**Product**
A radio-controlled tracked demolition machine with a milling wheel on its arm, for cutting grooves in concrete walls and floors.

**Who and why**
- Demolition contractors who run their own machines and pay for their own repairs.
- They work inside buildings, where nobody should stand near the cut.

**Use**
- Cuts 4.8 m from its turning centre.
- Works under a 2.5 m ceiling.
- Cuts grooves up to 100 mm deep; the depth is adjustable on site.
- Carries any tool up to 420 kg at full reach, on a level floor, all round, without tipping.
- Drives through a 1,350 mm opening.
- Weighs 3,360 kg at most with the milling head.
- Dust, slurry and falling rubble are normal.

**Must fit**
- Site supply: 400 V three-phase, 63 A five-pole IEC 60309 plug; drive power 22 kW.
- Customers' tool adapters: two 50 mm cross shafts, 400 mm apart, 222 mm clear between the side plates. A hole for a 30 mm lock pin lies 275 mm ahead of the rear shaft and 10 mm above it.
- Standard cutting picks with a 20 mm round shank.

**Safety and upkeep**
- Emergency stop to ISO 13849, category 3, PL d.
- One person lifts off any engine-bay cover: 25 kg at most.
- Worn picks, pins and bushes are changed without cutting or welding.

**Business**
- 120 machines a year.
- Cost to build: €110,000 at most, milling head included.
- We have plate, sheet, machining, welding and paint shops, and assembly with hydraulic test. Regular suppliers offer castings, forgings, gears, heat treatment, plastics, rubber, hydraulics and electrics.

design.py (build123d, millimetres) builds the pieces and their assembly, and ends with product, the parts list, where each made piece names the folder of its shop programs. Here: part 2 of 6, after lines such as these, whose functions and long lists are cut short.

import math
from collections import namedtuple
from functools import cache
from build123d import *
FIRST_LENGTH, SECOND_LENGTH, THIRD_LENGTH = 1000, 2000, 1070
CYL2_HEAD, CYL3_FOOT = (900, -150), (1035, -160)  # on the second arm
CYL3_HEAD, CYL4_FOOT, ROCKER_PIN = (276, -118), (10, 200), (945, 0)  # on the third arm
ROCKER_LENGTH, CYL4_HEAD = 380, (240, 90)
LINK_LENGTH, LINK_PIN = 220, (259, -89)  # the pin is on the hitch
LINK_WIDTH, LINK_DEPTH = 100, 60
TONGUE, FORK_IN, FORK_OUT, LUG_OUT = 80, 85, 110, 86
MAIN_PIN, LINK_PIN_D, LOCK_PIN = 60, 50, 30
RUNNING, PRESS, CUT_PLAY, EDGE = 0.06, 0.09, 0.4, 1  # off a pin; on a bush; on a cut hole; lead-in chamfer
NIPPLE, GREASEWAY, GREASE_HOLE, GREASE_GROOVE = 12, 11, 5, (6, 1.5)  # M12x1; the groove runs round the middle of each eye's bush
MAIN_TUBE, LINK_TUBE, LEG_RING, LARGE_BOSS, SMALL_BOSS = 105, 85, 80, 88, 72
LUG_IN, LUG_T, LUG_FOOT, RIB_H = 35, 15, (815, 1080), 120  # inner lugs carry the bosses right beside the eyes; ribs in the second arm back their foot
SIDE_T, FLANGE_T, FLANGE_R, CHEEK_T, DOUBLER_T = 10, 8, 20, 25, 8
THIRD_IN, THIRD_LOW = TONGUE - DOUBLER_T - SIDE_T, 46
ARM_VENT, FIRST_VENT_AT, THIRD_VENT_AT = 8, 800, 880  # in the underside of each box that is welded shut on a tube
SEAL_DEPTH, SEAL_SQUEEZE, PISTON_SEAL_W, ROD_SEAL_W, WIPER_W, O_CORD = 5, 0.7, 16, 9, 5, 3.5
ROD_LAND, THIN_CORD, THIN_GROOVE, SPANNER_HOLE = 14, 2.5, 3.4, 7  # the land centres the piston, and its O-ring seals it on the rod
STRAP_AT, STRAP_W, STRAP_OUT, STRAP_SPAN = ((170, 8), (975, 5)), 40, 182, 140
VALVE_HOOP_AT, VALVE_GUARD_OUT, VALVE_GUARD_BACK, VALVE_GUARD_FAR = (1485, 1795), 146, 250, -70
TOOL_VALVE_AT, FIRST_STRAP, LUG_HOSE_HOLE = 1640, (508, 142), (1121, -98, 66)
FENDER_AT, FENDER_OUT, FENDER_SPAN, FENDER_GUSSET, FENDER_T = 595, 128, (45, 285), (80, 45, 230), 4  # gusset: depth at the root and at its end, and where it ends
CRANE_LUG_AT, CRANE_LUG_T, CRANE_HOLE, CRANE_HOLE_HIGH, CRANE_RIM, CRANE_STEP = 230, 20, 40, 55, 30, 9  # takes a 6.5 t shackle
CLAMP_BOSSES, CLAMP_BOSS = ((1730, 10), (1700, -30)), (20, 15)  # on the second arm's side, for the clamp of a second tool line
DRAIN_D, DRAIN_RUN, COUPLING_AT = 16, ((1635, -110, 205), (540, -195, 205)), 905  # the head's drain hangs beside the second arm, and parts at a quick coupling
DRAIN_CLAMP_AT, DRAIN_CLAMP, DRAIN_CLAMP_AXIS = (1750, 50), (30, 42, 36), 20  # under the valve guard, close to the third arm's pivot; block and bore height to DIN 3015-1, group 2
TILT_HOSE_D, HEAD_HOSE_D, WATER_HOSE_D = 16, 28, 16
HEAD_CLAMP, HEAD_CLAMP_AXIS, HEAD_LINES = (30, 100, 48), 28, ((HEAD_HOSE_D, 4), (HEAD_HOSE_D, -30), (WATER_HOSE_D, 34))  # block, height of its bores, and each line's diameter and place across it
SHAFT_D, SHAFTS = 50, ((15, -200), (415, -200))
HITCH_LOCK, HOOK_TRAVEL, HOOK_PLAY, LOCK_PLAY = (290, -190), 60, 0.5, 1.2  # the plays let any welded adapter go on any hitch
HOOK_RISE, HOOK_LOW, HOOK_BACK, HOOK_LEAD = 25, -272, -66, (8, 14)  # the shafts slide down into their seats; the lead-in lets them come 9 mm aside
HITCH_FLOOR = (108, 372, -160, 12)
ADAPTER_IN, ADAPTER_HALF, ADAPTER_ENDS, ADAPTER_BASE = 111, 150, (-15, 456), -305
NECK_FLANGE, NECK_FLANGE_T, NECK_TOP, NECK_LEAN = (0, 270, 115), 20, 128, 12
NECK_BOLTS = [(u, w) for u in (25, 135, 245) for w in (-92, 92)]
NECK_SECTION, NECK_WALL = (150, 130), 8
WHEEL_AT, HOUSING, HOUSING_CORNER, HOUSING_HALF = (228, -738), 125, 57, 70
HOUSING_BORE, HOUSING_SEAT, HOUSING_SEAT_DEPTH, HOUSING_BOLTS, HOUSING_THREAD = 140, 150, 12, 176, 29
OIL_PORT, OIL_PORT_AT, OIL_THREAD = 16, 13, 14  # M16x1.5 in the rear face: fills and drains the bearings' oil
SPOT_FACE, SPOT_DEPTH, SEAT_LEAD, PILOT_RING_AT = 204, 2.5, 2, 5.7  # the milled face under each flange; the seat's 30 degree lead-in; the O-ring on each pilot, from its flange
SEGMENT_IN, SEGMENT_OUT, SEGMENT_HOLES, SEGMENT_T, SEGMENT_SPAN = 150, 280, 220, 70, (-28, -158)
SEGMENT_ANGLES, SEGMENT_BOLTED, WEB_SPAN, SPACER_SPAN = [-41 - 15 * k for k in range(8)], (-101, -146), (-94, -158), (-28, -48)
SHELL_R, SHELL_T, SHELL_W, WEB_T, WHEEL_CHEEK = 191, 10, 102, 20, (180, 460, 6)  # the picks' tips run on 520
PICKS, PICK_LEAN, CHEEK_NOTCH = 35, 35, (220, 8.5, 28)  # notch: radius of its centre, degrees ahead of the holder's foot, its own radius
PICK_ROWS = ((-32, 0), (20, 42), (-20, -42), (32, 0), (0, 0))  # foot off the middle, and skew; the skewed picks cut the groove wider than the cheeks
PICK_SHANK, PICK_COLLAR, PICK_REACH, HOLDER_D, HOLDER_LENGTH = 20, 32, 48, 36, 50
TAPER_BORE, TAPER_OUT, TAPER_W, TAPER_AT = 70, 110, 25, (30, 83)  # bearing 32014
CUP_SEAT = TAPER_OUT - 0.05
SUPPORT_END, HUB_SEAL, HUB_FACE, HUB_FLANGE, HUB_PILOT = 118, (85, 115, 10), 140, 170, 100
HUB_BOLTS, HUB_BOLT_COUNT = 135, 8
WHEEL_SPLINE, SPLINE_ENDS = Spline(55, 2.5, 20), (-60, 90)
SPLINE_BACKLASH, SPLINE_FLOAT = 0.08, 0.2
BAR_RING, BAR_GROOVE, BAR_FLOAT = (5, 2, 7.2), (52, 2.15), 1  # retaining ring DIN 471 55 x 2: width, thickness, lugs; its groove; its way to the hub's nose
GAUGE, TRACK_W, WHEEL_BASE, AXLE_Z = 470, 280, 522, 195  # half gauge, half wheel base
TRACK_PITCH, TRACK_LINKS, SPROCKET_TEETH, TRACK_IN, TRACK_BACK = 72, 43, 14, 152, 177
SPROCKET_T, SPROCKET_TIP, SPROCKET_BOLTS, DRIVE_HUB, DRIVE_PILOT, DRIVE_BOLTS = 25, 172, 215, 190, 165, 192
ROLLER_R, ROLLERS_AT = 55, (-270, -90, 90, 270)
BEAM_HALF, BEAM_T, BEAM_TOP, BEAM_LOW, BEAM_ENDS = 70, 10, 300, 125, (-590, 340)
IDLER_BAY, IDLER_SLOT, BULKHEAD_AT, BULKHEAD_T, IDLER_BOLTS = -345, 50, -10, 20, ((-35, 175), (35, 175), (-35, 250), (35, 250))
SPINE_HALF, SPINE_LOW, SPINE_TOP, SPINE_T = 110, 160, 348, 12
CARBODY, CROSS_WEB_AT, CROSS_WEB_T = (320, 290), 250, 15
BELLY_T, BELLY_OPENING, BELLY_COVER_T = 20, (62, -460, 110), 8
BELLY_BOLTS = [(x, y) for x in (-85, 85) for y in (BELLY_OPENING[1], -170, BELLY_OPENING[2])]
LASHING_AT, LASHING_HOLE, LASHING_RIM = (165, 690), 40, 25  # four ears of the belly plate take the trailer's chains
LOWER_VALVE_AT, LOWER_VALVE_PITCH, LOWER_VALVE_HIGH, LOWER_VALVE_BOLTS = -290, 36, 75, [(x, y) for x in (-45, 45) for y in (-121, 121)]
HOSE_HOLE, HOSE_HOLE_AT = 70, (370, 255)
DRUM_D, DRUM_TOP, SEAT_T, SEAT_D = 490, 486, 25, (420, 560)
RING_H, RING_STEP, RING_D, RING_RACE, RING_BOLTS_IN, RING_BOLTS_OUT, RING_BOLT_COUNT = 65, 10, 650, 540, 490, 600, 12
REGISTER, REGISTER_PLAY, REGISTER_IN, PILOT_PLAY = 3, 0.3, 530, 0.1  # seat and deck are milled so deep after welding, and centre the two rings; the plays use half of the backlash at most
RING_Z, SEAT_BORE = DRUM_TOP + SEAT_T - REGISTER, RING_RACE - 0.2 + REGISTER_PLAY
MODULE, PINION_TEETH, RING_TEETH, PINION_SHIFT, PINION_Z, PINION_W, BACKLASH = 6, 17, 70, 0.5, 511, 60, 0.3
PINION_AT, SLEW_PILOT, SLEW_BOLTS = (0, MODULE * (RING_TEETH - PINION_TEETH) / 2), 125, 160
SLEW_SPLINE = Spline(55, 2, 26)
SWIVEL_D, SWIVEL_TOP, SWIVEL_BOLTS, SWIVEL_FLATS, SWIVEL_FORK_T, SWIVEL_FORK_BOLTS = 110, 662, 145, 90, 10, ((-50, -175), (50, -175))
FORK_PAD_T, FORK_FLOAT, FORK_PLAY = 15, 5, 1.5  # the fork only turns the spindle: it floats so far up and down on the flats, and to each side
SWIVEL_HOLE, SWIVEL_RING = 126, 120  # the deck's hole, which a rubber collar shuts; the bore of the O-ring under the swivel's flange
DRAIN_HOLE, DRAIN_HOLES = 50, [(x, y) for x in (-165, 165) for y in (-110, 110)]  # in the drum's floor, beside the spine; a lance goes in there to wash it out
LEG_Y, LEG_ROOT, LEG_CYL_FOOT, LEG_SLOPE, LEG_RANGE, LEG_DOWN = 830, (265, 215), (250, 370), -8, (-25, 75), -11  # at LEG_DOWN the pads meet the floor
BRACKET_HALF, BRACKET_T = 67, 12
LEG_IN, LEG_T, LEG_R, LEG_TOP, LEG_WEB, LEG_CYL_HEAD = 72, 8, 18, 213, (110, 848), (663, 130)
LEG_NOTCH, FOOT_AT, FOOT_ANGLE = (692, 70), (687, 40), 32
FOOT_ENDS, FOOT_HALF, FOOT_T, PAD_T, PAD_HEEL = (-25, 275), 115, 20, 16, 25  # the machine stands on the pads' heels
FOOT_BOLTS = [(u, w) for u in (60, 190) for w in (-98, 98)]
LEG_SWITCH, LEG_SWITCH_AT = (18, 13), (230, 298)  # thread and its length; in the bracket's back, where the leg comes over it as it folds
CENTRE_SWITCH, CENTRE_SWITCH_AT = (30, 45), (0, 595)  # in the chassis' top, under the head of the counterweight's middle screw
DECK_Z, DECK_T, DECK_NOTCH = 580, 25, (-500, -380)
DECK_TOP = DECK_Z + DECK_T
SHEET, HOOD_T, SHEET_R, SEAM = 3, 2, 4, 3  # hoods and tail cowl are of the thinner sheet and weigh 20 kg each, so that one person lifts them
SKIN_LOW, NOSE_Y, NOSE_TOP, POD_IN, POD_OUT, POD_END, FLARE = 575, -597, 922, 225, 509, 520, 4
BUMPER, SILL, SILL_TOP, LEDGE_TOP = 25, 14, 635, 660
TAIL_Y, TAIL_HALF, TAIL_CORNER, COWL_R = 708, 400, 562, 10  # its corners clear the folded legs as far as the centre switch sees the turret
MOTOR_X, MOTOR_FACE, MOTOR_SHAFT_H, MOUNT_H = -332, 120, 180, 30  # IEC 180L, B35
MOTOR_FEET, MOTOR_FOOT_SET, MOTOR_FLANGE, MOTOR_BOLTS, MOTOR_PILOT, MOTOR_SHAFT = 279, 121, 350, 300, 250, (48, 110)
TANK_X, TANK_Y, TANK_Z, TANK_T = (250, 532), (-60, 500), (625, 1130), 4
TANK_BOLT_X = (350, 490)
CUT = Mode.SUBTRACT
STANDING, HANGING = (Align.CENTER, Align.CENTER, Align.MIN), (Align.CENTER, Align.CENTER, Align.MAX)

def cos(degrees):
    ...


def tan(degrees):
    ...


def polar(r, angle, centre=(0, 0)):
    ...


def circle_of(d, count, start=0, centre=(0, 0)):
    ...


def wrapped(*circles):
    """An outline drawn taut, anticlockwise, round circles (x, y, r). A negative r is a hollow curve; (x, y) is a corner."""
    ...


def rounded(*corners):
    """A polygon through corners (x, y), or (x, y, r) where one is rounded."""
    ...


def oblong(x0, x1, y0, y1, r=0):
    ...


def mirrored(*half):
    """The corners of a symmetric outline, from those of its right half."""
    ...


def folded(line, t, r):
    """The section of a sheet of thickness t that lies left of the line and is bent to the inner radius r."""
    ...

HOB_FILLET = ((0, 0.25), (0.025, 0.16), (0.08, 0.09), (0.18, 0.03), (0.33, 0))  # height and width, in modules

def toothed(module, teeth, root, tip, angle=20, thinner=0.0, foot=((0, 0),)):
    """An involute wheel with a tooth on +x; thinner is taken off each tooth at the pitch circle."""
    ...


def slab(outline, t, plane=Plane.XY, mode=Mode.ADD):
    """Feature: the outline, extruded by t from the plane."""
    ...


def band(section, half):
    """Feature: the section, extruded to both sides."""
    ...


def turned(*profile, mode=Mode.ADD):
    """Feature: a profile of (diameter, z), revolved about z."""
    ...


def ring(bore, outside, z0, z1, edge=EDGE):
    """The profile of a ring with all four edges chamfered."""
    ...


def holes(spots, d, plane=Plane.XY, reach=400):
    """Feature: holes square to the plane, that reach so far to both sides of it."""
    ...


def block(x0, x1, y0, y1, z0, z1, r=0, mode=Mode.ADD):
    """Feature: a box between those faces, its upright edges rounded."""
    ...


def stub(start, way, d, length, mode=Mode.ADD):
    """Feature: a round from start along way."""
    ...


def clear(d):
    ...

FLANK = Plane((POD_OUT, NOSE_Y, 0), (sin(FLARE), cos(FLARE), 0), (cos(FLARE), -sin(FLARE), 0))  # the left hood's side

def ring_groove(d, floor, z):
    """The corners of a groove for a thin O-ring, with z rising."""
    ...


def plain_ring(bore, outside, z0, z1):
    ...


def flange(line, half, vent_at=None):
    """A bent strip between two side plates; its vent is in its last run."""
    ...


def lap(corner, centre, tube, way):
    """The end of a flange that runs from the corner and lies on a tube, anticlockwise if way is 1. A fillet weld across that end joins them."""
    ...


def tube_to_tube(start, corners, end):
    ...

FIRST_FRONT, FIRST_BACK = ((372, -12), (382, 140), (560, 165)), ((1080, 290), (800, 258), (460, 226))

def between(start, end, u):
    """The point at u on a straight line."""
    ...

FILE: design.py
def make_first_arm_back():
    return flange(tube_to_tube((FIRST_LENGTH, 0), FIRST_BACK, (0, 0)), TONGUE - SIDE_T)


SECOND_BACK = ((1880, 76), (1000, 108), (120, 82.5))


def second_back(u):
    """The plane of the second arm's back at u; its z points away from the arm."""
    (u0, v0), (u1, v1) = SECOND_BACK[1], SECOND_BACK[0]
    return Plane((u, v0 + (v1 - v0) * (u - u0) / (u1 - u0), 0), (u1 - u0, v1 - v0, 0), (v0 - v1, u1 - u0, 0))


TOOL_VALVE_BOLTS = [(u, w) for u in (-65, 65) for w in (-45, 45)]


def make_second_arm_side():
    with BuildPart() as side:
        slab(wrapped((0, 0, 88), (700, -175, -100), (*CYL2_HEAD, 56), (*CYL3_FOOT, 50), (1380, -370, -300), (SECOND_LENGTH, 0, 68), (1880, -10, 95), (1000, -400, 516)), SIDE_T)
        holes([(0, 0), (SECOND_LENGTH, 0)], MAIN_TUBE + CUT_PLAY)
        holes([CYL2_HEAD], LARGE_BOSS + CUT_PLAY)
        holes([CYL3_FOOT], SMALL_BOSS + CUT_PLAY)
        holes([LUG_HOSE_HOLE[:2]], LUG_HOSE_HOLE[2])
    return side.part


SECOND_ROOT_WALL = 130
SECOND_FRONT = ((SECOND_ROOT_WALL, between(*SECOND_BACK[1:], SECOND_ROOT_WALL)[1] - FLANGE_T), (SECOND_ROOT_WALL, -78), (1790, -46), (1878, 63))


def make_second_arm_front():
    """Both ends are bent up to the back and welded across it, so that the box is shut and takes the twist of slewing. The tool valve's screw holes vent it."""
    return flange(SECOND_FRONT, FORK_IN)


def make_second_arm_lug():
    """Stands on the flange between the two cylinders that push against each other, and cradles a boss of each."""
    start, end = (between(*SECOND_FRONT[1:3], u) for u in LUG_FOOT)
    with BuildPart() as lug:
        slab(rounded(start, CYL2_HEAD, polar(LARGE_BOSS / 2, -55, CYL2_HEAD), polar(SMALL_BOSS / 2, -125, CYL3_FOOT), CYL3_FOOT, end), LUG_T)
        holes([CYL2_HEAD], LARGE_BOSS + CUT_PLAY)
        holes([CYL3_FOOT], SMALL_BOSS + CUT_PLAY)
    return lug.part


def make_second_arm_rib():
    """Stands inside on the flange, behind an end of the lugs."""
    with BuildPart() as rib:
        slab(rounded(*mirrored((FORK_IN - 10, 0), (FORK_IN, 10), (FORK_IN, RIB_H))), SIDE_T, Plane.XY.offset(-SIDE_T / 2))
    return rib.part


def make_second_arm_back():
    with BuildPart() as strip:
        band(folded(SECOND_BACK, FLANGE_T, FLANGE_R), FORK_IN)
        holes(TOOL_VALVE_BOLTS, 8, second_back(TOOL_VALVE_AT), 2 * FLANGE_T)
    return strip.part


def hose_strap(side):
    """x runs outward from the arm's middle."""
    half = STRAP_SPAN / 2
    with BuildPart() as strap:
        band(folded([(side, half), (STRAP_OUT, half), (STRAP_OUT, -half), (side, -half)], 6, 10), STRAP_W / 2)
    return strap.part


def make_hose_strap():
    return hose_strap(FORK_IN + SIDE_T)


def make_deep_hose_strap():
    return hose_strap(TONGUE)


def make_hose_fender():
    """Keeps the hoses from sliding over the arm's back; x runs outward from the arm's middle, y along the arm, z toward its front."""
    (root, tip), (deep, shallow, end), t = FENDER_SPAN, FENDER_GUSSET, FENDER_T
    with BuildPart() as fender:
        slab(folded([(FORK_IN + SIDE_T, 0), (FENDER_OUT - t, 0), (FENDER_OUT - t, -deep)], t, t), tip - root, Plane.XY.offset(-tip))
        slab(rounded((-deep, -root), (-shallow, -end), (-deep, -end)), FENDER_OUT, Plane.YZ, CUT)
        block(FENDER_OUT - 2 * t - 2, FENDER_OUT, -deep, t, -tip, -end, mode=CUT)
    return fender.part


def make_crane_lug():
    """Stands across the arm's back and bears on both side plates; the folded machine hangs from it."""
    half = FORK_IN + SIDE_T
    with BuildPart() as lug:
        slab(wrapped((-FORK_IN, 0), (FORK_IN, 0), (FORK_IN, CRANE_STEP), (half, CRANE_STEP), (half, CRANE_STEP + 15), (0, CRANE_HOLE_HIGH, CRANE_HOLE / 2 + CRANE_RIM),
                     (-half, CRANE_STEP + 15), (-half, CRANE_STEP), (-FORK_IN, CRANE_STEP)), CRANE_LUG_T, Plane.XY.offset(-CRANE_LUG_T / 2))
        holes([(0, CRANE_HOLE_HIGH)], CRANE_HOLE)
    return lug.part


VALVE_GUARD_SCREWS = (70, 200)


def make_valve_hoop():
    """Carries the valve guard; x runs outward from the arm's middle."""
    with BuildPart() as hoop:
        band(folded([(FORK_IN + SIDE_T, -45), (VALVE_GUARD_OUT, -45), (VALVE_GUARD_OUT, VALVE_GUARD_BACK), (VALVE_GUARD_FAR, VALVE_GUARD_BACK)], 8, 12), STRAP_W / 2)
        holes([(v, 0) for v in VALVE_GUARD_SCREWS], 8, Plane.YZ.offset(VALVE_GUARD_OUT), 10)
    return hoop.part


def make_valve_guard():
    """z runs along the arm."""
    low, high = VALVE_HOOP_AT[0] - STRAP_W / 2, 1925
    with BuildPart() as cover:
        slab(folded([(VALVE_GUARD_FAR, VALVE_GUARD_BACK), (VALVE_GUARD_OUT, VALVE_GUARD_BACK), (VALVE_GUARD_OUT, 0)], SHEET, 16), high - low, Plane.XY.offset(low))
        slab(rounded((-10, low - 10), (300, low - 10), (300, 1835), (215, 1835), (62, 1918, 15), (-10, 1905)), 400, Plane.YZ.offset(-200), Mode.INTERSECT)
        holes([(v, u) for v in VALVE_GUARD_SCREWS for u in VALVE_HOOP_AT], clear(8), Plane.YZ.offset(VALVE_GUARD_OUT), 10)
    return cover.part


def make_tool_valve():
    """Stands on the arm's back."""
    with BuildPart() as valve:
        block(-80, 80, -60, 60, 0, 15, 8)
        block(-50, 120, -32, 32, 15, 85, 4)
        stub((0, 0, 85), (0, 0, 1), 36, 50)  # solenoid
        holes(TOOL_VALVE_BOLTS, clear(8))
    return valve.part


def make_third_arm_side():
    with BuildPart() as side:
        slab(wrapped((0, 0, 72), (*CYL3_HEAD, 56), (335, -138, 44), (640, -385, -330), (THIRD_LENGTH, 0, 55), (850, -200, 290), (430, 585, -500), (*CYL4_FOOT, 62)), SIDE_T)
        holes([(0, 0)], MAIN_TUBE + CUT_PLAY)
        holes([ROCKER_PIN, (THIRD_LENGTH, 0)], LINK_TUBE + CUT_PLAY)
        holes([CYL3_HEAD, CYL4_FOOT], SMALL_BOSS + CUT_PLAY)
    return side.part


def make_third_arm_doubler():
    with BuildPart() as doubler:
        slab(wrapped((0, 0, 66), (*CYL3_HEAD, 49), (316, 68, 14), (430, 585, -508), (*CYL4_FOOT, 52)), DOUBLER_T)
        holes([(0, 0)], MAIN_TUBE + CUT_PLAY)
        holes([CYL3_HEAD, CYL4_FOOT], SMALL_BOSS + CUT_PLAY)
    return doubler.part


def make_third_arm_top():
    knee = (880, 76)  # from here it runs down on to the rockers' tube
    return flange([lap(knee, ROCKER_PIN, LINK_TUBE, -1), knee, (120, 76), (52, 40)], THIRD_IN)


def make_third_arm_bottom():
    """Its upper edge meets the rockers' tube, and the weld fills the vee between them."""
    end = ROCKER_PIN[0] - math.sqrt((LINK_TUBE / 2) ** 2 - (THIRD_LOW - FLANGE_T) ** 2)
    return flange([(48, -THIRD_LOW), (end, -THIRD_LOW)], THIRD_IN, THIRD_VENT_AT)


def make_hose_clamp():
    """A weld-on twin clamp; the hoses run along x."""
    with BuildPart() as clamp:
        block(-18, 18, -38, 38, 0, 40, 4)
        holes([(-15, 20), (15, 20)], TILT_HOSE_D, Plane.YZ)
    return clamp.part


def make_head_line_clamp():
    """A weld-on triple clamp for the head's oil and water hoses, which run along x."""
    long, wide, high = HEAD_CLAMP
    with BuildPart() as clamp:
        block(-long / 2, long / 2, -wide / 2, wide / 2, 0, high, 4)
        for d, across in HEAD_LINES:
            holes([(across, HEAD_CLAMP_AXIS)], d, Plane.YZ)
    return clamp.part


def make_drain_clamp():
    """A weld-on single clamp; the hose runs along x."""
    long, wide, high = DRAIN_CLAMP
    with BuildPart() as clamp:
        block(-long / 2, long / 2, -wide / 2, wide / 2, 0, high, 4)
        holes([(0, DRAIN_CLAMP_AXIS)], DRAIN_D, Plane.YZ)
    return clamp.part


def make_clamp_boss():
    d, high = CLAMP_BOSS
    with BuildPart() as boss:
        turned((8, 0), (d, 0), (d, high - EDGE), (d - 2 * EDGE, high), (8, high))
    return boss.part


# ---------------------------------------------------------------- tilt linkage, hitch and adapter


def make_rocker():
    with BuildPart() as rocker:
        slab(wrapped((0, 0, 48), (135, -45, -88), (222, -122, -150), (ROCKER_LENGTH, 0, 48), (CYL4_HEAD[0] - 12, CYL4_HEAD[1] + 4, 66), (110, 10, 105)), CHEEK_T)
        holes([(0, 0), (ROCKER_LENGTH, 0)], LINK_PIN_D)
        holes([CYL4_HEAD], LARGE_BOSS + CUT_PLAY)
    return rocker.part


def make_link_body():
    with BuildPart() as link:
        band(oblong(20, LINK_LENGTH - 20, -LINK_DEPTH / 2, LINK_DEPTH / 2), LINK_WIDTH / 2)
        holes([(0, 0), (LINK_LENGTH, 0)], LINK_TUBE + CUT_PLAY)
    return link.part


def make_hitch_cheek(bevelled=True):
    """Two hooks open forward and upward: an unlocked tool stays caught to 35 degrees nose down. Both faces are bevelled below."""
    (rear, level), (front, _) = SHAFTS
    r, low, (inward, upward) = SHAFT_D / 2 + HOOK_PLAY, HOOK_LOW, HOOK_LEAD
    entry = polar(HOOK_TRAVEL, HOOK_RISE, SHAFTS[0])
    with BuildPart() as cheek:
        slab(wrapped((0, 0, 60), (HOOK_BACK + 16, low + 16, 16), (front + 16, low + 10, 10), (front + 16, level - 20, 10), (front + 2, -172, 10), (*LINK_PIN, 60), (190, 190, -200)), CHEEK_T)
        for seat_at in SHAFTS:
            slab(wrapped((*seat_at, r), (*polar(HOOK_TRAVEL, HOOK_RISE, seat_at), r)), CHEEK_T, mode=CUT)
        slab(rounded((entry[0] - r - 2, low - 1), (245, low - 1), (200, entry[1], 30), entry, (entry[0] - r - 2, level)), CHEEK_T, mode=CUT)  # the rear shaft's way in
        for face, way in ((0, 1), (CHEEK_T, -1)) if bevelled else ():
            slab(rounded((low, face), (low + upward, face), (low, face + way * inward)), 2 * front, Plane.YZ.offset(-front / 2), CUT)
        holes([(0, 0), LINK_PIN], LINK_PIN_D)
        holes([HITCH_LOCK], LOCK_PIN)
    return cheek.part


def make_hitch_floor():
    u0, u1, _, t = HITCH_FLOOR
    with BuildPart() as floor:
        slab(oblong(u0, u1, -FORK_IN, FORK_IN), t)
        slab(wrapped((u1 - 50, -25, 14), (u1 - 50, 25, 14)), t, mode=CUT)
    return floor.part


def make_adapter_side():
    (rear, level), (front, _) = SHAFTS
    with BuildPart() as side:
        slab(wrapped((ADAPTER_ENDS[0], ADAPTER_BASE), (ADAPTER_ENDS[1], ADAPTER_BASE), (front, level + 5, 44), (rear, level + 5, 46)), CHEEK_T)
        holes(SHAFTS, SHAFT_D + CUT_PLAY)
        holes([HITCH_LOCK], LOCK_PIN + LOCK_PLAY)
    return side.part


def make_adapter_shaft():
    half = ADAPTER_IN + CHEEK_T + 8
    with BuildPart() as shaft:
        turned((0, -half), (SHAFT_D - 6, -half), (SHAFT_D, 3 - half), (SHAFT_D, half - 3), (SHAFT_D - 6, half), (0, half))
    return shaft.part


def make_adapter_base():
    with BuildPart() as base:
        slab(oblong(*ADAPTER_ENDS, -ADAPTER_HALF, ADAPTER_HALF, 10), CHEEK_T)
        holes(NECK_BOLTS, 16)
    return base.part


def make_adapter_nose():
    front = ADAPTER_ENDS[1] - 3
    with BuildPart() as nose:
        band(folded([(front, ADAPTER_BASE), (front, -178), (front - 26, -152)], 6, 20), ADAPTER_IN)
    return nose.part


# ---------------------------------------------------------------- milling head: about the wheel's axis, z toward the wheel


def make_neck_flange():
    u0, u1, half = NECK_FLANGE
    with BuildPart() as plate:
        slab(oblong(u0, u1, -half, half, 15), NECK_FLANGE_T)
        holes(NECK_BOLTS, clear(16))
        holes([(NECK_TOP, 0)], 20)  # vent
    return plate.part


NECK_HEIGHT = ADAPTER_BASE - CHEEK_T - NECK_FLANGE_T - WHEEL_AT[1] - HOUSING
NECK_LENGTH = NECK_HEIGHT / cos(NECK_LEAN)


def make_neck():
    """A box section along z, mitred alike at both ends."""
    w, h = NECK_SECTION
    rise = w * tan(NECK_LEAN)
    with BuildPart() as neck:
        slab(oblong(-w / 2, w / 2, -h / 2, h / 2, 2 * NECK_WALL) - oblong(NECK_WALL - w / 2, w / 2 - NECK_WALL, NECK_WALL - h / 2, h / 2 - NECK_WALL, NECK_WALL), NECK_LENGTH + 2 * w, Plane.XY.offset(-w))
        slab(rounded((-w, rise), (w, -rise), (w, NECK_LENGTH - rise), (-w, NECK_LENGTH + rise)), 2 * h, Plane.XZ.offset(-h), Mode.INTERSECT)
    return neck.part


def make_lifting_eye():
    with BuildPart() as lug:
        slab(wrapped((0, -50), (45, -25, 26), (0, 70)), 15)
        holes([(32, -12)], 32)
    return lug.part


def housing_outline():
    a, b = HOUSING, HOUSING - HOUSING_CORNER
    return rounded((-a, a), (-a, -b), (-b, -a), (b, -a), (a, -b), (a, b), (b, a))

def make_housing():
    with BuildPart() as housing:
        band(housing_outline(), HOUSING_HALF + SPOT_DEPTH)
        holes([(0, 0)], HOUSING_BORE)
        for side in (-1, 1):
            face = Plane((0, 0, side * HOUSING_HALF), (1, 0, 0), (0, 0, side))
            holes([(0, 0)], SPOT_FACE, face.offset(SPOT_DEPTH), SPOT_DEPTH)
            holes([(0, 0)], HOUSING_SEAT, face, HOUSING_SEAT_DEPTH)
            with Locations(face.location):
                Cone(HOUSING_SEAT / 2, HOUSING_SEAT / 2 + SEAT_LEAD * tan(30), SEAT_LEAD, align=HANGING, mode=CUT)
            holes(circle_of(HOUSING_BOLTS, 6, 30), 12, face, HOUSING_THREAD)
        holes(circle_of(HOUSING_BOLTS, 6, 30), 10.2)
        for d, depth in ((OIL_PORT, OIL_THREAD), (OIL_PORT - 1.5, HOUSING)):
            stub((-HOUSING, 0, OIL_PORT_AT), (1, 0, 0), d, depth, CUT)
    return housing.part


def make_oil_plug():
    with BuildPart() as plug:
        turned((0, -12), (OIL_PORT, -12), (OIL_PORT, 0), (22, 0), (22, 4), (20, 5), (0, 5))
        slab(rounded(*circle_of(9.2, 6)), 8, Plane.XY.offset(-3), CUT)
    return plug.part


def make_spray_nozzle():
    """Its jet leaves along -y, toward the wheel."""
    with BuildPart() as nozzle:
        block(-14, 14, -14, 14, 0, 30, 4)
        stub((0, -14, 16), (0, -1, 0), 14, 30)
    return nozzle.part


def sector(inner, outer, span=SEGMENT_SPAN):
    a0, a1 = span
    middle = (a0 + a1) / 2
    return Face(Wire([Edge.make_three_point_arc(polar(outer, a1), polar(outer, middle), polar(outer, a0)), Edge.make_line(polar(outer, a0), polar(inner, a0)),
                      Edge.make_three_point_arc(polar(inner, a0), polar(inner, middle), polar(inner, a1)), Edge.make_line(polar(inner, a1), polar(outer, a1))]))


SEGMENT_HOLES_AT, SEGMENT_BOLTS = [[polar(SEGMENT_HOLES, a) for a in angles] for angles in (SEGMENT_ANGLES, SEGMENT_BOLTED)]
FAR_SEGMENT_T = 50


def make_segment_web():
    with BuildPart() as web:
        slab(sector(100, SEGMENT_OUT - 30, WEB_SPAN) - housing_outline(), SEGMENT_T)
        holes(SEGMENT_BOLTS, clear(20))
    return web.part


def make_segment_spacer():
    """Ties the skid's free ends, and moves with them."""
    with BuildPart() as spacer:
        slab(sector(SEGMENT_IN, SEGMENT_OUT - 30, SPACER_SPAN), SEGMENT_T)
        holes(SEGMENT_HOLES_AT[:1], clear(20))
    return spacer.part


def segment_outline():
    outline = sector(SEGMENT_IN, SEGMENT_OUT)
    return outline.fillet_2d(35, [v for v in outline.vertices() if math.hypot(v.X, v.Y) > SEGMENT_HOLES])


def make_outer_segment():
    with BuildPart() as segment:
        slab(segment_outline(), SEGMENT_T)
        holes(SEGMENT_HOLES_AT, clear(20))
    return segment.part


def make_inner_segment():
    with BuildPart() as segment:
        slab(segment_outline(), FAR_SEGMENT_T)
        holes(SEGMENT_HOLES_AT, 20)
    return segment.part


def make_segment_rib():
    with BuildPart() as rib:
        slab(rounded((SEGMENT_IN + 15, 0), (SEGMENT_OUT - 5, 0), (SEGMENT_OUT - 5, 30, 8), (SEGMENT_IN + 15, 12)), 10, Plane.XY.offset(-5))
    return rib.part


SUPPORT_FLANGE, PILOT_GROOVE = (200, 20), HOUSING_SEAT - 1.6 * THIN_CORD


def make_bearing_support():
    (flange_d, flange_t), face, (inner, outer) = SUPPORT_FLANGE, HOUSING_HALF, TAPER_AT
    pilot, body = HOUSING_SEAT - 0.05, HOUSING_BORE - 4
    with BuildPart() as support:
        turned((TAPER_OUT + 2, inner - 4), (body, inner - 4), (body, face - 10), (pilot - 2, face - 10), (pilot, face - 9), *ring_groove(pilot, PILOT_GROOVE, face - PILOT_RING_AT), (pilot, face),
               (flange_d, face), (flange_d, face + flange_t - 2), (flange_d - 4, face + flange_t),
               (HOUSING_SEAT, face + flange_t), (HOUSING_SEAT, SUPPORT_END - 2), (HOUSING_SEAT - 4, SUPPORT_END), (HUB_SEAL[1], SUPPORT_END), (HUB_SEAL[1], outer + TAPER_W), (CUP_SEAT, outer + TAPER_W),
               (CUP_SEAT, outer), (TAPER_OUT - 10, outer), (TAPER_OUT - 10, inner + TAPER_W), (CUP_SEAT, inner + TAPER_W), (CUP_SEAT, inner - 3))
        holes(circle_of(HOUSING_BOLTS, 6, 30), clear(12))
    return support.part


def spline_shift(spline):
    return (spline.d / spline.module - spline.teeth - 1.1) / 2


def spline_tooth(spline):
    """What the shift adds to a tooth, at the pitch circle."""
    return 2 * spline_shift(spline) * spline.module * tan(30)


def spline_shaft(spline):
    tip = spline.d / 2 - 0.1 * spline.module
    return toothed(spline.module, spline.teeth, tip - 1.15 * spline.module, tip, 30, SPLINE_BACKLASH - spline_tooth(spline))


def spline_bore(spline):
    return toothed(spline.module, spline.teeth, spline.d / 2 - spline.module, spline.d / 2, 30, -spline_tooth(spline))


HUB_NUT, HUB_PLUG, HUB_CLEAR, SEAL_PRESS = (92, 12), (60, 8), 57, 0.3
HUB_TIP = TAPER_AT[0] - HUB_NUT[1] - 4
BAR_RING_AT = HUB_TIP - BAR_FLOAT - BAR_RING[1]


def make_wheel_hub():
    (inner, outer), nose, journal = TAPER_AT, HUB_FACE + 15, TAPER_BORE + 0.02
    tip, shoulder, minor = HUB_TIP, outer + TAPER_W, WHEEL_SPLINE.d - 3 * WHEEL_SPLINE.module
    with BuildPart() as hub:
        turned((HUB_CLEAR, tip), (TAPER_BORE - 3, tip), (TAPER_BORE, tip + 1.5), (TAPER_BORE, inner - 2), (TAPER_BORE - 3, inner - 2), (TAPER_BORE - 3, inner + 2), (journal, inner + 2), (journal, shoulder), (HUB_SEAL[0] - 3, shoulder),
               (HUB_SEAL[0], shoulder + 1.5), (HUB_SEAL[0], SUPPORT_END + 2), (HUB_FLANGE, SUPPORT_END + 2), (HUB_FLANGE, HUB_FACE), (HUB_PILOT, HUB_FACE), (HUB_PILOT, nose - 1), (HUB_PILOT - 2, nose),
               (HUB_PLUG[0], nose), (HUB_PLUG[0], SPLINE_ENDS[1] + SPLINE_FLOAT), (HUB_CLEAR, SPLINE_ENDS[1] + SPLINE_FLOAT), (HUB_CLEAR, SPLINE_ENDS[1] - 2), (minor, SPLINE_ENDS[1] - 2), (minor, inner), (HUB_CLEAR, inner))
        slab(spline_bore(WHEEL_SPLINE), nose, mode=CUT)
        holes(circle_of(HUB_BOLTS, HUB_BOLT_COUNT), 16)
    return hub.part


def make_splined_shaft():  # the motor maker's splined bar
    """It floats between the rotor and its retaining ring, and never reaches the hub's plug. The groove cuts only the teeth."""
    (floor, wide), outside = BAR_GROOVE, WHEEL_SPLINE.d
    with BuildPart() as shaft:
        slab(spline_shaft(WHEEL_SPLINE), SPLINE_ENDS[1] - 2 * BAR_FLOAT - SPLINE_ENDS[0], Plane.XY.offset(SPLINE_ENDS[0]))
        turned((floor, BAR_RING_AT), (outside, BAR_RING_AT), (outside, BAR_RING_AT + wide), (floor, BAR_RING_AT + wide), mode=CUT)
    return shaft.part


def make_retaining_ring():
    (wide, t, lug), r = BAR_RING, BAR_GROOVE[0] / 2
    with BuildPart() as clip:  # it is drawn as wide all round
        Cylinder(r + wide, t, align=STANDING)
        slab(sector(r, r + lug, (18, -18)), t)
        holes([(0, 0)], 2 * r)
        holes([polar(r + lug / 2, angle) for angle in (-11, 11)], 2.5)
        block(0, 2 * r, -2, 2, 0, t, mode=CUT)
    return clip.part


def make_taper_cup():
    return plain_ring(TAPER_BORE + 20.2, TAPER_OUT, 0, TAPER_W)


def make_taper_cone():
    return plain_ring(TAPER_BORE, TAPER_BORE + 20, 0, TAPER_W)


def make_hub_nut():
    d, h = HUB_NUT
    with BuildPart() as lock:
        turned((TAPER_BORE, 0), (d, 0), (d, h - 3), (d - 7, h), (TAPER_BORE, h))
        with PolarLocations(d / 2, 4):
            Box(7, 8, 2 * h, mode=CUT)
    return lock.part


WHEEL_MOTOR_RING, MOTOR_PORTS = 55, (28, 94, -161)


def make_wheel_motor():
    """Cam ring, distributor cover and port block; the rotor runs inside."""
    face, back, pilot = -HOUSING_HALF, -HOUSING_HALF - WHEEL_MOTOR_RING, HOUSING_SEAT - 0.05
    with BuildPart() as motor:
        turned((76.4, 0), (132, 0), (132, face + 10), (pilot, face + 10), *ring_groove(pilot, PILOT_GROOVE, face + PILOT_RING_AT)[::-1], (pilot, face),
               (200, face), (200, back + 4), (192, back), (150, back), (144, back - 50), (132, back - 56),
               (0, back - 56), (0, back + 4), (124.4, back + 4), (124.4, face - 4), (76.4, face - 4))
        block(-50, 50, -20, 68, back - 62, back - 1, 10)
        for side in (-1, 1):
            stub((side * MOTOR_PORTS[0], *MOTOR_PORTS[1:]), (0, -1, 0), 36, 26)
        holes(circle_of(HOUSING_BOLTS, 6, 30), clear(12))
    return motor.part


def make_wheel_rotor():
    face, back = -HOUSING_HALF, -HOUSING_HALF - WHEEL_MOTOR_RING
    with BuildPart() as rotor:
        turned((0, back + 4.2), (124, back + 4.2), (124, face - 4.2), (76, face - 4.2), (76, 0), (0, 0))
        slab(spline_bore(WHEEL_SPLINE), SPLINE_FLOAT - SPLINE_ENDS[0], Plane.XY.offset(SPLINE_ENDS[0] - SPLINE_FLOAT), CUT)
    return rotor.part


def rolled_ring(outside, t, z0, z1):
    """Plate rolled to a ring; the seam is on +x."""
    with BuildPart() as shell:
        revolve(Plane.XZ * oblong(outside / 2 - t, outside / 2, z0, z1), Axis.Z, 360)
    return shell.part


def make_wheel_shell():
    return rolled_ring(2 * SHELL_R, SHELL_T, -SHELL_W / 2, SHELL_W / 2)


def make_wheel_web():
    with BuildPart() as web:
        Cylinder(SHELL_R - SHELL_T - 0.2, WEB_T, align=STANDING)
        holes([(0, 0)], HUB_PILOT + 0.3)
        holes(circle_of(HUB_BOLTS, HUB_BOLT_COUNT), clear(16))
    return web.part


def make_wheel_cheek():
    """Shields the holders; the skewed picks look out through its notches."""
    (bore, outside, t), (centre, _, notch) = WHEEL_CHEEK, CHEEK_NOTCH
    with BuildPart() as cheek:
        turned((bore, 0), (outside, 0), (outside, t), (bore, t))
        holes(circle_of(2 * centre, PICKS // len(PICK_ROWS)), 2 * notch)
    return cheek.part


PICK_BORE, DRIFT_HOLE = 33, 12


def make_pick_holder():
    """Its face is at z = 0; the foot is mitred to lie on the shell. A wedge drift through the hole in its back drives a worn pick out, and slurry leaves there."""
    rise = HOLDER_D / tan(PICK_LEAN)
    with BuildPart() as holder:
        turned((0, -PICK_BORE - PICK_SHANK / 2 / tan(59)), (PICK_SHANK, -PICK_BORE), (PICK_SHANK, 0), (HOLDER_D, 0), (HOLDER_D, -2 * HOLDER_LENGTH), (0, -2 * HOLDER_LENGTH))
        slab(rounded((-HOLDER_D, -HOLDER_LENGTH - rise), (HOLDER_D, rise - HOLDER_LENGTH), (HOLDER_D, -3 * HOLDER_LENGTH), (-HOLDER_D, -3 * HOLDER_LENGTH)), 2 * HOLDER_D, Plane.XZ.offset(-HOLDER_D), CUT)
        drift = rounded((-HOLDER_D, 0), (DRIFT_HOLE / 2 / tan(59), 0), (0, DRIFT_HOLE / 2), (-HOLDER_D, DRIFT_HOLE / 2))
        revolve(Pos(0, 0, -PICK_BORE) * drift, Axis((0, 0, -PICK_BORE), (1, 0, 0)), mode=CUT)
    return holder.part


def make_pick():
    """The groove behind its cone takes a puller's fork."""
    spring = PICK_SHANK + 0.08  # over the slit sleeve
    with BuildPart() as pick:
        turned((0, 2 - PICK_BORE), (PICK_SHANK - 3, 2 - PICK_BORE), (spring, 4 - PICK_BORE), (spring, 0), (PICK_COLLAR, 0), (PICK_COLLAR, 5), (21, 6), (21, 12), (28, 13), (28, 16),
               (18, PICK_REACH - 14), (16, PICK_REACH - 14), (14, PICK_REACH - 7), (0, PICK_REACH))
    return pick.part


# ---------------------------------------------------------------- chassis

SPINE_END = LEG_Y - BRACKET_HALF
CHASSIS_TOP, BELLY_LOW = SPINE_TOP + SPINE_T, SPINE_LOW - BELLY_T


def make_spine_side():
    with BuildPart() as side:
        slab(oblong(-SPINE_END, SPINE_END, SPINE_LOW, SPINE_TOP), SPINE_T)
        holes([HOSE_HOLE_AT], HOSE_HOLE)
    return side.part


def make_chassis_top():
    (x, y), edge = CARBODY, SPINE_HALF + 8
    with BuildPart() as top:
        slab(rounded(*mirrored((edge, -SPINE_END), (edge, -y - 60, 40), (x, -y + 20, 20), (x, y - 20, 20), (edge, y + 60, 40), (edge, SPINE_END))), SPINE_T)
        holes([(0, 0)], SWIVEL_D + 1)
        holes(DRAIN_HOLES, DRAIN_HOLE)
        holes([CENTRE_SWITCH_AT], CENTRE_SWITCH[0])
        holes(circle_of(SWIVEL_BOLTS, 4, 45) + [(x, y + LOWER_VALVE_AT) for x, y in LOWER_VALVE_BOLTS], 10)
    return top.part


def make_belly():
    """The legs twist the spine, so its opening has round ends, and the cover's screws keep away from where they begin."""
    (half, y0, y1), (out, at), ear, root = BELLY_OPENING, LASHING_AT, LASHING_HOLE / 2 + LASHING_RIM, 65
    with BuildPart() as belly:
        slab(oblong(-SPINE_HALF - 8, SPINE_HALF + 8, -SPINE_END, SPINE_END) - wrapped((0, y0 + half, half), (0, y1 - half, half)), BELLY_T)
        for y in (-at, at):
            slab(wrapped((-out, y, ear), (-SPINE_HALF, y - root), (SPINE_HALF, y - root), (out, y, ear), (SPINE_HALF, y + root), (-SPINE_HALF, y + root)), BELLY_T)
            holes([(-out, y), (out, y)], LASHING_HOLE)
        holes(BELLY_BOLTS, 10)
    return belly.part


def make_belly_cover():
    _, y0, y1 = BELLY_OPENING
    with BuildPart() as cover:
        slab(oblong(-SPINE_HALF + 5, SPINE_HALF - 5, y0 - 20, y1 + 20, 15), BELLY_COVER_T)
        holes(BELLY_BOLTS, clear(10))
    return cover.part


def make_cross_web():
    x, beam = CARBODY[0] - 8, GAUGE - BEAM_HALF
    with BuildPart() as web:
        slab(rounded((SPINE_HALF, SPINE_LOW + 10), (beam, SPINE_LOW + 10), (beam, BEAM_TOP - 32), (x, SPINE_TOP), (SPINE_HALF, SPINE_TOP)), CROSS_WEB_T)
    return web.part


def make_slew_drum():
    return rolled_ring(DRUM_D, SPINE_T, CHASSIS_TOP, DRUM_TOP)


def make_ring_seat():
    with BuildPart() as seat_ring:
        turned((SEAT_D[0], 0), (SEAT_D[1], 0), (SEAT_D[1], SEAT_T), (SEAT_D[0], SEAT_T))
        holes([(0, 0)], SEAT_BORE, Plane.XY.offset(SEAT_T), REGISTER)
        holes(circle_of(RING_BOLTS_IN, RING_BOLT_COUNT, 15), 16)
    return seat_ring.part


ROLLER_Z = AXLE_Z - TRACK_IN + ROLLER_R


BEAM_WEB = BEAM_TOP - BEAM_T


def make_track_beam_side():
    """It runs on beside the idler, and down to the rollers."""
    (front, rear), low = BEAM_ENDS, ROLLER_Z - 30
    scallops = [c for y in ROLLERS_AT for c in ((y - 62, BEAM_LOW, 15), (y - 24, low, 22), (y + 24, low, 22), (y + 62, BEAM_LOW, 15))]
    with BuildPart() as side:
        slab(rounded((front, BEAM_LOW, 30), *scallops[:-1], (rear, BEAM_LOW + 5), (rear, BEAM_WEB), (IDLER_BAY, BEAM_WEB), (IDLER_BAY, BEAM_TOP - 22, 8), (front, BEAM_TOP - 22, 45)), BEAM_T)
        slab(oblong(front - 20, -WHEEL_BASE + 85, AXLE_Z - IDLER_SLOT / 2, AXLE_Z + IDLER_SLOT / 2, 6), BEAM_T, mode=CUT)
        holes([(y, ROLLER_Z) for y in ROLLERS_AT], clear(16))
        holes([(BULKHEAD_AT - 50, AXLE_Z + 12)], 50)  # reaches the tensioner's nipple
    return side.part


def make_track_beam_top():
    with BuildPart() as top:
        slab(oblong(4 - BEAM_HALF, BEAM_HALF - 4, IDLER_BAY, BEAM_ENDS[1], 5), BEAM_T)
    return top.part


def make_bulkhead():
    inner = BEAM_HALF - BEAM_T
    with BuildPart() as wall:
        slab(oblong(-inner, inner, BEAM_LOW + 20, BEAM_WEB), BULKHEAD_T)
        holes(IDLER_BOLTS, clear(12))
    return wall.part


DRIVE_PLATE_T = 25


def make_drive_plate():
    lap = CROSS_WEB_AT + CROSS_WEB_T / 2
    with BuildPart() as plate:
        slab(wrapped((lap, BEAM_LOW + 10), (WHEEL_BASE, AXLE_Z, 118), (lap, BEAM_TOP - 40)), DRIVE_PLATE_T)
        holes([(WHEEL_BASE, AXLE_Z)], DRIVE_PILOT + CUT_PLAY)
        holes(circle_of(DRIVE_BOLTS, 8, 22.5, (WHEEL_BASE, AXLE_Z)), clear(12))
    return plate.part


# Wheels lie about z, which points outward from the track's middle.


def make_travel_motor():
    with BuildPart() as motor:
        turned((0, -BEAM_HALF - 150), (130, -BEAM_HALF - 150), (150, -BEAM_HALF - 130), (150, -BEAM_HALF - 28), (DRIVE_PILOT, -BEAM_HALF - 25), (DRIVE_PILOT, -BEAM_HALF), (216, -BEAM_HALF), (216, 20 - BEAM_HALF),
               (120, 20 - BEAM_HALF), (120, 20), (0, 20))
        holes(circle_of(DRIVE_BOLTS, 8, 22.5), 12, Plane.XY.offset(-BEAM_HALF), 21)
    return motor.part


def make_travel_hub():
    face = -SPROCKET_T / 2
    with BuildPart() as hub:
        turned((120.2, 20.5 - BEAM_HALF), (DRIVE_HUB - 15, 20.5 - BEAM_HALF), (DRIVE_HUB - 15, face - 20), (240, face - 20), (240, face), (DRIVE_HUB, face), (DRIVE_HUB, 85), (DRIVE_HUB - 16, 95), (60, 95), (60, 99), (0, 99), (0, 20.2), (120.2, 20.2))
        holes(circle_of(SPROCKET_BOLTS, 8), 12)
    return hub.part


def make_sprocket():
    """Its gaps take the track's steel cores."""
    tooth = rounded((TRACK_IN - 4, -19), (SPROCKET_TIP, -7, 5), (SPROCKET_TIP, 7, 5), (TRACK_IN - 4, 19))
    with BuildPart() as sprocket:
        Cylinder(TRACK_IN, SPROCKET_T)
        for k in range(SPROCKET_TEETH):
            band(Rot(0, 0, 360 * k / SPROCKET_TEETH) * tooth, SPROCKET_T / 2)
        holes([(0, 0)], DRIVE_HUB + CUT_PLAY)
        holes(circle_of(SPROCKET_BOLTS, 8), clear(12))
    return sprocket.part


def make_track():
    """x runs rearward from the middle. Cleats stand staggered outside; guide horns and the sprocket's pockets are inside."""
    straight, arc = 2 * WHEEL_BASE, TRACK_PITCH * SPROCKET_TEETH / 2

    def link(k):
        s = k * 2 * (straight + arc) / TRACK_LINKS + arc / 2
        half, s = divmod(s, straight + arc)
        along = Pos(WHEEL_BASE, 0) * Rot(0, 0, 180 * s / arc - 90) if s < arc else Pos(WHEEL_BASE - (s - arc), 0) * Rot(0, 0, 90)
        return Rot(0, 0, 180 * half) * along

    cleat = rounded((TRACK_BACK - 4, -22), (AXLE_Z, -15), (AXLE_Z, 15), (TRACK_BACK - 4, 22))
    horn = rounded((TRACK_IN + 4, -16), (TRACK_IN + 4, 16), (TRACK_IN - 20, 8), (TRACK_IN - 20, -8))
    with BuildPart() as track:
        band(wrapped((-WHEEL_BASE, 0, TRACK_BACK), (WHEEL_BASE, 0, TRACK_BACK)) - wrapped((-WHEEL_BASE, 0, TRACK_IN), (WHEEL_BASE, 0, TRACK_IN)), TRACK_W / 2)
        add([link(k + shift) * Solid.extrude(Pos(0, 0, z) * outline, (0, 0, w)) for k in range(TRACK_LINKS)
             for outline, shift, z, w in ((cleat, 0.25, -TRACK_W / 2, TRACK_W / 2 - 18), (cleat, 0.75, 18, TRACK_W / 2 - 18), (horn, 0.5, -34, 16), (horn, 0.5, 18, 16))])
        add([link(k) * Pos(TRACK_IN - 5, -21, -15) * Solid.make_box(40, 42, 30) for k in range(TRACK_LINKS)], mode=CUT)
    return track.part


def make_roller_axle():
    half = BEAM_HALF - BEAM_T
    with BuildPart() as axle:
        turned((0, -half), (46, -half), (46, 4 - half), (36, 4 - half), (36, half - 4), (46, half - 4), (46, half), (0, half))
        for side in (-1, 1):
            holes([(0, 0)], 16, Plane.XY.offset(side * half), 28)
    return axle.part


def make_roller():
    half, waist = BEAM_HALF - BEAM_T - 4.2, ROLLER_R - 24
    with BuildPart() as roller:
        turned((36.1, -half), (2 * ROLLER_R - 6, -half), (2 * ROLLER_R, 3 - half), (2 * ROLLER_R, -38), (2 * waist, -36), (2 * waist, 36), (2 * ROLLER_R, 38), (2 * ROLLER_R, half - 3), (2 * ROLLER_R - 6, half), (36.1, half))
    return roller.part


def make_idler_yoke():
    """Axle, slide blocks, yoke, recoil spring and grease cylinder; x runs rearward from the axle."""
    end, slot, inner = WHEEL_BASE + BULKHEAD_AT, IDLER_SLOT / 2 - 0.5, BEAM_HALF - BEAM_T - 1
    with BuildPart() as yoke:
        Cylinder(20, 2 * inner)
        for side in (-1, 1):
            block(-40, 55, -slot, slot, *sorted((side * 42, side * (BEAM_HALF + 4))), 4)
            block(0, 195, -slot, slot, *sorted((side * 42, side * inner)))
        block(170, 195, -35, 50, -inner, inner)
        stub((195, 12, 0), (1, 0, 0), 56, end - 215)
        for k in range(8):
            stub((205 + 32 * k, 12, 0), (1, 0, 0), 92, 18)  # coils of the spring
        block(end - 22, end, -34, 70, -52, 52)
        holes([(z - AXLE_Z, x) for x, z in IDLER_BOLTS], 12, Plane.YZ.offset(end), 23)
    return yoke.part


def make_idler():
    with BuildPart() as idler:
        turned((40.1, -41.8), (90, -41.8), (110, -14), (2 * TRACK_IN - 2, -14), (2 * TRACK_IN, -13), (2 * TRACK_IN, 13), (2 * TRACK_IN - 2, 14), (110, 14), (90, 41.8), (40.1, 41.8))
    return idler.part


def valve_bank(sections, pitch, half, high):
    """Features: inlet, sections and end cover stacked along y, a solenoid on each."""
    length = sections * pitch / 2
    block(-half, half, -length - 25, length + 25, 0, high - 15, 4)
    for k in range(sections):
        y = (k + 0.5) * pitch - length
        block(-half, half, y - pitch / 2 + 1, y + pitch / 2 - 1, 0, high)
        stub((0, y, high), (0, 0, 1), pitch - 8, 40)


def make_lower_valve():
    """Hangs under the chassis' top; its ports look down at the belly's opening."""
    with BuildPart() as valve:
        valve_bank(6, LOWER_VALVE_PITCH, 55, LOWER_VALVE_HIGH)
        holes(LOWER_VALVE_BOLTS, clear(10))
    return valve.part


# ---------------------------------------------------------------- outriggers

BRACKET_HOSES = (0, 262)


def bracket_plate(back):
    (rx, rz), (ux, uz) = LEG_ROOT, LEG_CYL_FOOT
    with BuildPart() as plate:
        slab(wrapped((rx, rz, 58), (ux, uz, 50), (0, 782, -420), (-ux, uz, 50), (-rx, rz, 58)), BRACKET_T)
        holes([(-rx, rz), (rx, rz)], LINK_TUBE + CUT_PLAY)
        holes([(-ux, uz), (ux, uz)], SMALL_BOSS + CUT_PLAY)
        if back:
            slab(wrapped((-35, BRACKET_HOSES[1], 45), (35, BRACKET_HOSES[1], 45)), BRACKET_T, mode=CUT)
            holes(both_sides([LEG_SWITCH_AT]), LEG_SWITCH[0])
    return plate.part


def make_bracket_face():
    return bracket_plate(False)


def make_bracket_back():
    return bracket_plate(True)


def proximity_switch(d, length):
    """Its hexagon bears on the plate at z = 0, and it senses with the end of its thread."""
    with BuildPart() as switch:
        turned((0, -length), (d - 1, -length), (d, 0.5 - length), (d, 0), (d - 2, 0), (d - 2, 16), (8, 20), (0, 20))
        slab(rounded(*circle_of((d + 6) / cos(30), 6)), 5)
    return switch.part


def make_bracket_top():
    return flange([(175, 388), (70, 356), (-70, 356), (-175, 388)], BRACKET_HALF - BRACKET_T)


def make_bracket_floor():
    return flange([(-215, 165), (215, 165)], BRACKET_HALF - BRACKET_T)


def leg_half():
    """One side of a leg, bent over to the middle of its top."""
    (start, tip), knee = LEG_WEB, LEG_TOP - LEG_T - LEG_R - 4
    toe = (tip, FOOT_AT[1] + (tip - FOOT_AT[0]) * tan(FOOT_ANGLE))
    with BuildPart() as half:
        slab(folded([(-70, LEG_IN), (LEG_TOP - LEG_T, LEG_IN), (LEG_TOP - LEG_T, 0)], LEG_T, LEG_R), tip + 70, Plane.YZ.offset(-70))
        slab(wrapped((0, 0, 60), LEG_NOTCH, FOOT_AT, toe, (tip, LEG_TOP + 1), (start, LEG_TOP + 1), (start, knee)), 2 * LEG_IN, mode=Mode.INTERSECT)
        holes([(0, 0)], LEG_RING + CUT_PLAY)
        holes([LEG_CYL_HEAD], SMALL_BOSS + CUT_PLAY)
    return half.part


def make_right_leg_half():
    return leg_half()


def make_left_leg_half():
    return mirror(leg_half(), Plane.XY)


def make_leg_floor():
    return flange([(225, -8), (430, 30)], LEG_IN)


def make_leg_cover():
    """Hides the cylinder's foot pin."""
    with BuildPart() as cover:
        slab(wrapped((-62, 0, 4), (0, 0, -50), (95, 125, 28), (110, 208, 4), (-72, 214, 6), (-92, 88, 20)), LEG_T)
    return cover.part


def foot_outline(heel=FOOT_ENDS[0], corner=35):
    toe, half = FOOT_ENDS[1], FOOT_HALF
    return rounded((heel, -half, corner), (toe, -half, 80), (toe, half, 80), (heel, half, corner))


def make_foot():
    with BuildPart() as foot:
        slab(foot_outline(), FOOT_T)
        holes(FOOT_BOLTS, clear(10))
    return foot.part


def make_foot_pad():
    with BuildPart() as pad:
        slab(foot_outline(PAD_HEEL, 5), PAD_T)
        chamfer(pad.faces().sort_by(Axis.Z)[0].edges(), 2)
        holes(FOOT_BOLTS, 10, Plane.XY.offset(PAD_T), PAD_T - 3)
    return pad.part


# ---------------------------------------------------------------- slew

MESH_ANGLE = math.degrees(math.atan2(PINION_AT[1], PINION_AT[0]))
RING_SCREW_SEAT = RING_H - 18
RING_NIPPLES = [Plane((*polar(RING_D / 2, a), RING_STEP + RING_H / 2), (0, 0, 1), (*polar(1, a), 0)) for a in (-15, 195)]
SHIFTED = 2 * PINION_SHIFT * MODULE * tan(20)  # what the shift adds to the pinion's teeth and to the ring's gaps
RING_BALL, RING_BALL_Z = 22, 36  # the row of balls goes with the inner ring


def make_inner_ring():
    pitch = MODULE * RING_TEETH / 2
    with BuildPart() as inner:
        Cylinder(RING_RACE / 2 - 0.1, RING_H, align=STANDING)
        with Locations((0, 0, RING_BALL_Z)):
            Torus(RING_RACE / 2, RING_BALL / 2)
        slab(Rot(0, 0, MESH_ANGLE) * toothed(MODULE, RING_TEETH, pitch + (PINION_SHIFT - 0.9) * MODULE, pitch + (PINION_SHIFT + 1.25) * MODULE, thinner=-SHIFTED), RING_H, mode=CUT)
        holes(circle_of(RING_BOLTS_IN, RING_BOLT_COUNT, 15), clear(16))
        holes(circle_of(RING_BOLTS_IN, RING_BOLT_COUNT, 15), 26, Plane.XY.offset(RING_H), RING_H - RING_SCREW_SEAT)
    return inner.part


def make_outer_ring():
    with BuildPart() as outer:
        turned(*ring(RING_RACE, RING_D, RING_STEP, RING_STEP + RING_H))
        with Locations((0, 0, RING_BALL_Z)):
            Torus(RING_RACE / 2, RING_BALL / 2 + 0.2, mode=CUT)
        holes(circle_of(RING_BOLTS_OUT, RING_BOLT_COUNT), clear(16))
        for face in RING_NIPPLES:
            holes([(0, 0)], NIPPLE, face, 10)
    return outer.part


def make_pinion():
    pitch = MODULE * PINION_TEETH / 2
    with BuildPart() as pinion:
        slab(toothed(MODULE, PINION_TEETH, pitch + (PINION_SHIFT - 1.25) * MODULE, pitch + (PINION_SHIFT + 1) * MODULE, thinner=BACKLASH - SHIFTED, foot=HOB_FILLET), PINION_W)
        slab(spline_bore(SLEW_SPLINE), PINION_W, mode=CUT)
    return pinion.part


def make_slew_motor():
    """Its flange stands on the deck at z = 0; two tapered roller bearings in its neck carry the pinion."""
    with BuildPart() as motor:
        block(-75, 75, -75, 75, 0, 15, 15)
        turned((0, -DECK_T - 3), (SLEW_PILOT, -DECK_T - 3), (SLEW_PILOT, 110), (0, 110))
        block(-42, 42, -42, 42, 110, 235, 14)
        stub((0, 0, 235), (0, 0, 1), 56, 25)  # brake
        block(42, 60, -32, 32, 155, 227, 4)  # crossover reliefs
        holes([(0, 0)], 70.2, reach=90.2)
        holes(circle_of(SLEW_BOLTS, 4, 45), clear(12))
    return motor.part


def make_slew_shaft():
    low = PINION_Z - DECK_TOP
    with BuildPart() as shaft:
        turned((0, low + PINION_W), (70, low + PINION_W), (70, 90), (0, 90))
        slab(spline_shaft(SLEW_SPLINE), PINION_W - 0.5, Plane.XY.offset(low + 0.5))
        holes([(0, 0)], 16, Plane.XY.offset(low), 30)
    return shaft.part


def make_swivel_body():
    """Its flange stands on the chassis at z = 0; the oil leaves below, and the slip ring is its foot."""
    with BuildPart() as body:
        turned((0, -125), (60, -125), (60, -85), (SWIVEL_D, -85), (SWIVEL_D, 0), (170, 0), (170, 15), (SWIVEL_D, 15), (SWIVEL_D, 195), (70.2, 195), (70.2, 30.4), (86.2, 30.4), (86.2, 20), (0, 20))
        turned(*ring(SWIVEL_RING, SWIVEL_RING + 2 * THIN_GROOVE, -1, 0.8 * THIN_CORD, 0.1), mode=CUT)
        holes(circle_of(SWIVEL_BOLTS, 4, 45), clear(10))
    return body.part

def make_swivel_spindle():
    """A thrust collar at its foot keeps it in the body."""
    top, fork = SWIVEL_TOP - CHASSIS_TOP, DECK_TOP + FORK_PAD_T - CHASSIS_TOP
    with BuildPart() as spindle:
        turned((0, 20.2), (86, 20.2), (86, 30.2), (70, 30.2), (70, 195.2), (SWIVEL_D, 195.2), (SWIVEL_D, top - 3), (SWIVEL_D - 6, top), (0, top))
        for side in (-1, 1):
            block(side * SWIVEL_FLATS / 2, side * SWIVEL_D, -SWIVEL_D, SWIVEL_D, fork - FORK_FLOAT, fork + SWIVEL_FORK_T + FORK_FLOAT, mode=CUT)
    return spindle.part


def make_swivel_fork():
    half = SWIVEL_FLATS / 2 + FORK_PLAY
    with BuildPart() as fork:
        slab(rounded(*mirrored((70, SWIVEL_FORK_BOLTS[0][1] - 20, 12), (70, 36, 5), (half, 36, 2), (half, -60, 10))), SWIVEL_FORK_T)
        holes(SWIVEL_FORK_BOLTS, clear(10))
    return fork.part


def make_fork_pad():
    (x0, y), (x1, _) = SWIVEL_FORK_BOLTS
    with BuildPart() as pad:
        slab(oblong(x0 - 20, x1 + 20, y - 20, y + 40, 12), FORK_PAD_T)
        holes(SWIVEL_FORK_BOLTS, 10)
    return pad.part


def make_swivel_collar():
    """Plugs the deck's hole from above; its thin lip grips the spindle, which turns with it, and gives as the spindle floats."""
    peg, grip = SWIVEL_HOLE + 0.6, SWIVEL_D - 2 * SEAL_SQUEEZE
    with BuildPart() as collar:
        turned((peg - 6, -14), (peg - 3, -14), (peg, -11), (peg, 0), (peg + 12, 0), (peg + 12, 2), (peg - 4, 3), (grip, 7), (grip, 4), (peg - 6, 0.5))
    return collar.part


# ---------------------------------------------------------------- deck and covers

SILL_BOLT_Z = DECK_Z + DECK_T / 2


def sill_x(y):
    return POD_OUT + SILL / cos(FLARE) + (y - NOSE_Y) * tan(FLARE)


def tail_corners():
    return (sill_x(TAIL_CORNER), TAIL_CORNER, COWL_R), (TAIL_HALF, TAIL_Y, COWL_R)


def motor_feet():
    return [(MOTOR_X + side * MOTOR_FEET / 2, MOTOR_FACE - MOTOR_FOOT_SET - k * MOTOR_FEET) for side in (-1, 1) for k in (0, 1)]


def both_sides(spots):
    return [(side * x, y) for side in (1, -1) for x, y in spots]


def sill_plane(side, along):
    """At a sill bolt; z points outward."""
    at, out = FLANK.from_local_coords((along, SILL_BOLT_Z, SILL)), FLANK.z_dir
    return Plane((side * at.X, at.Y, at.Z), (0, 0, 1), (side * out.X, out.Y, 0))


TAIL = Plane((0, TAIL_Y, 0), (-1, 0, 0), (0, 1, 0))
TANK_BOLTS = [(x, y) for x in TANK_BOLT_X for y in (TANK_Y[0] - 24, TANK_Y[1] + 24)]
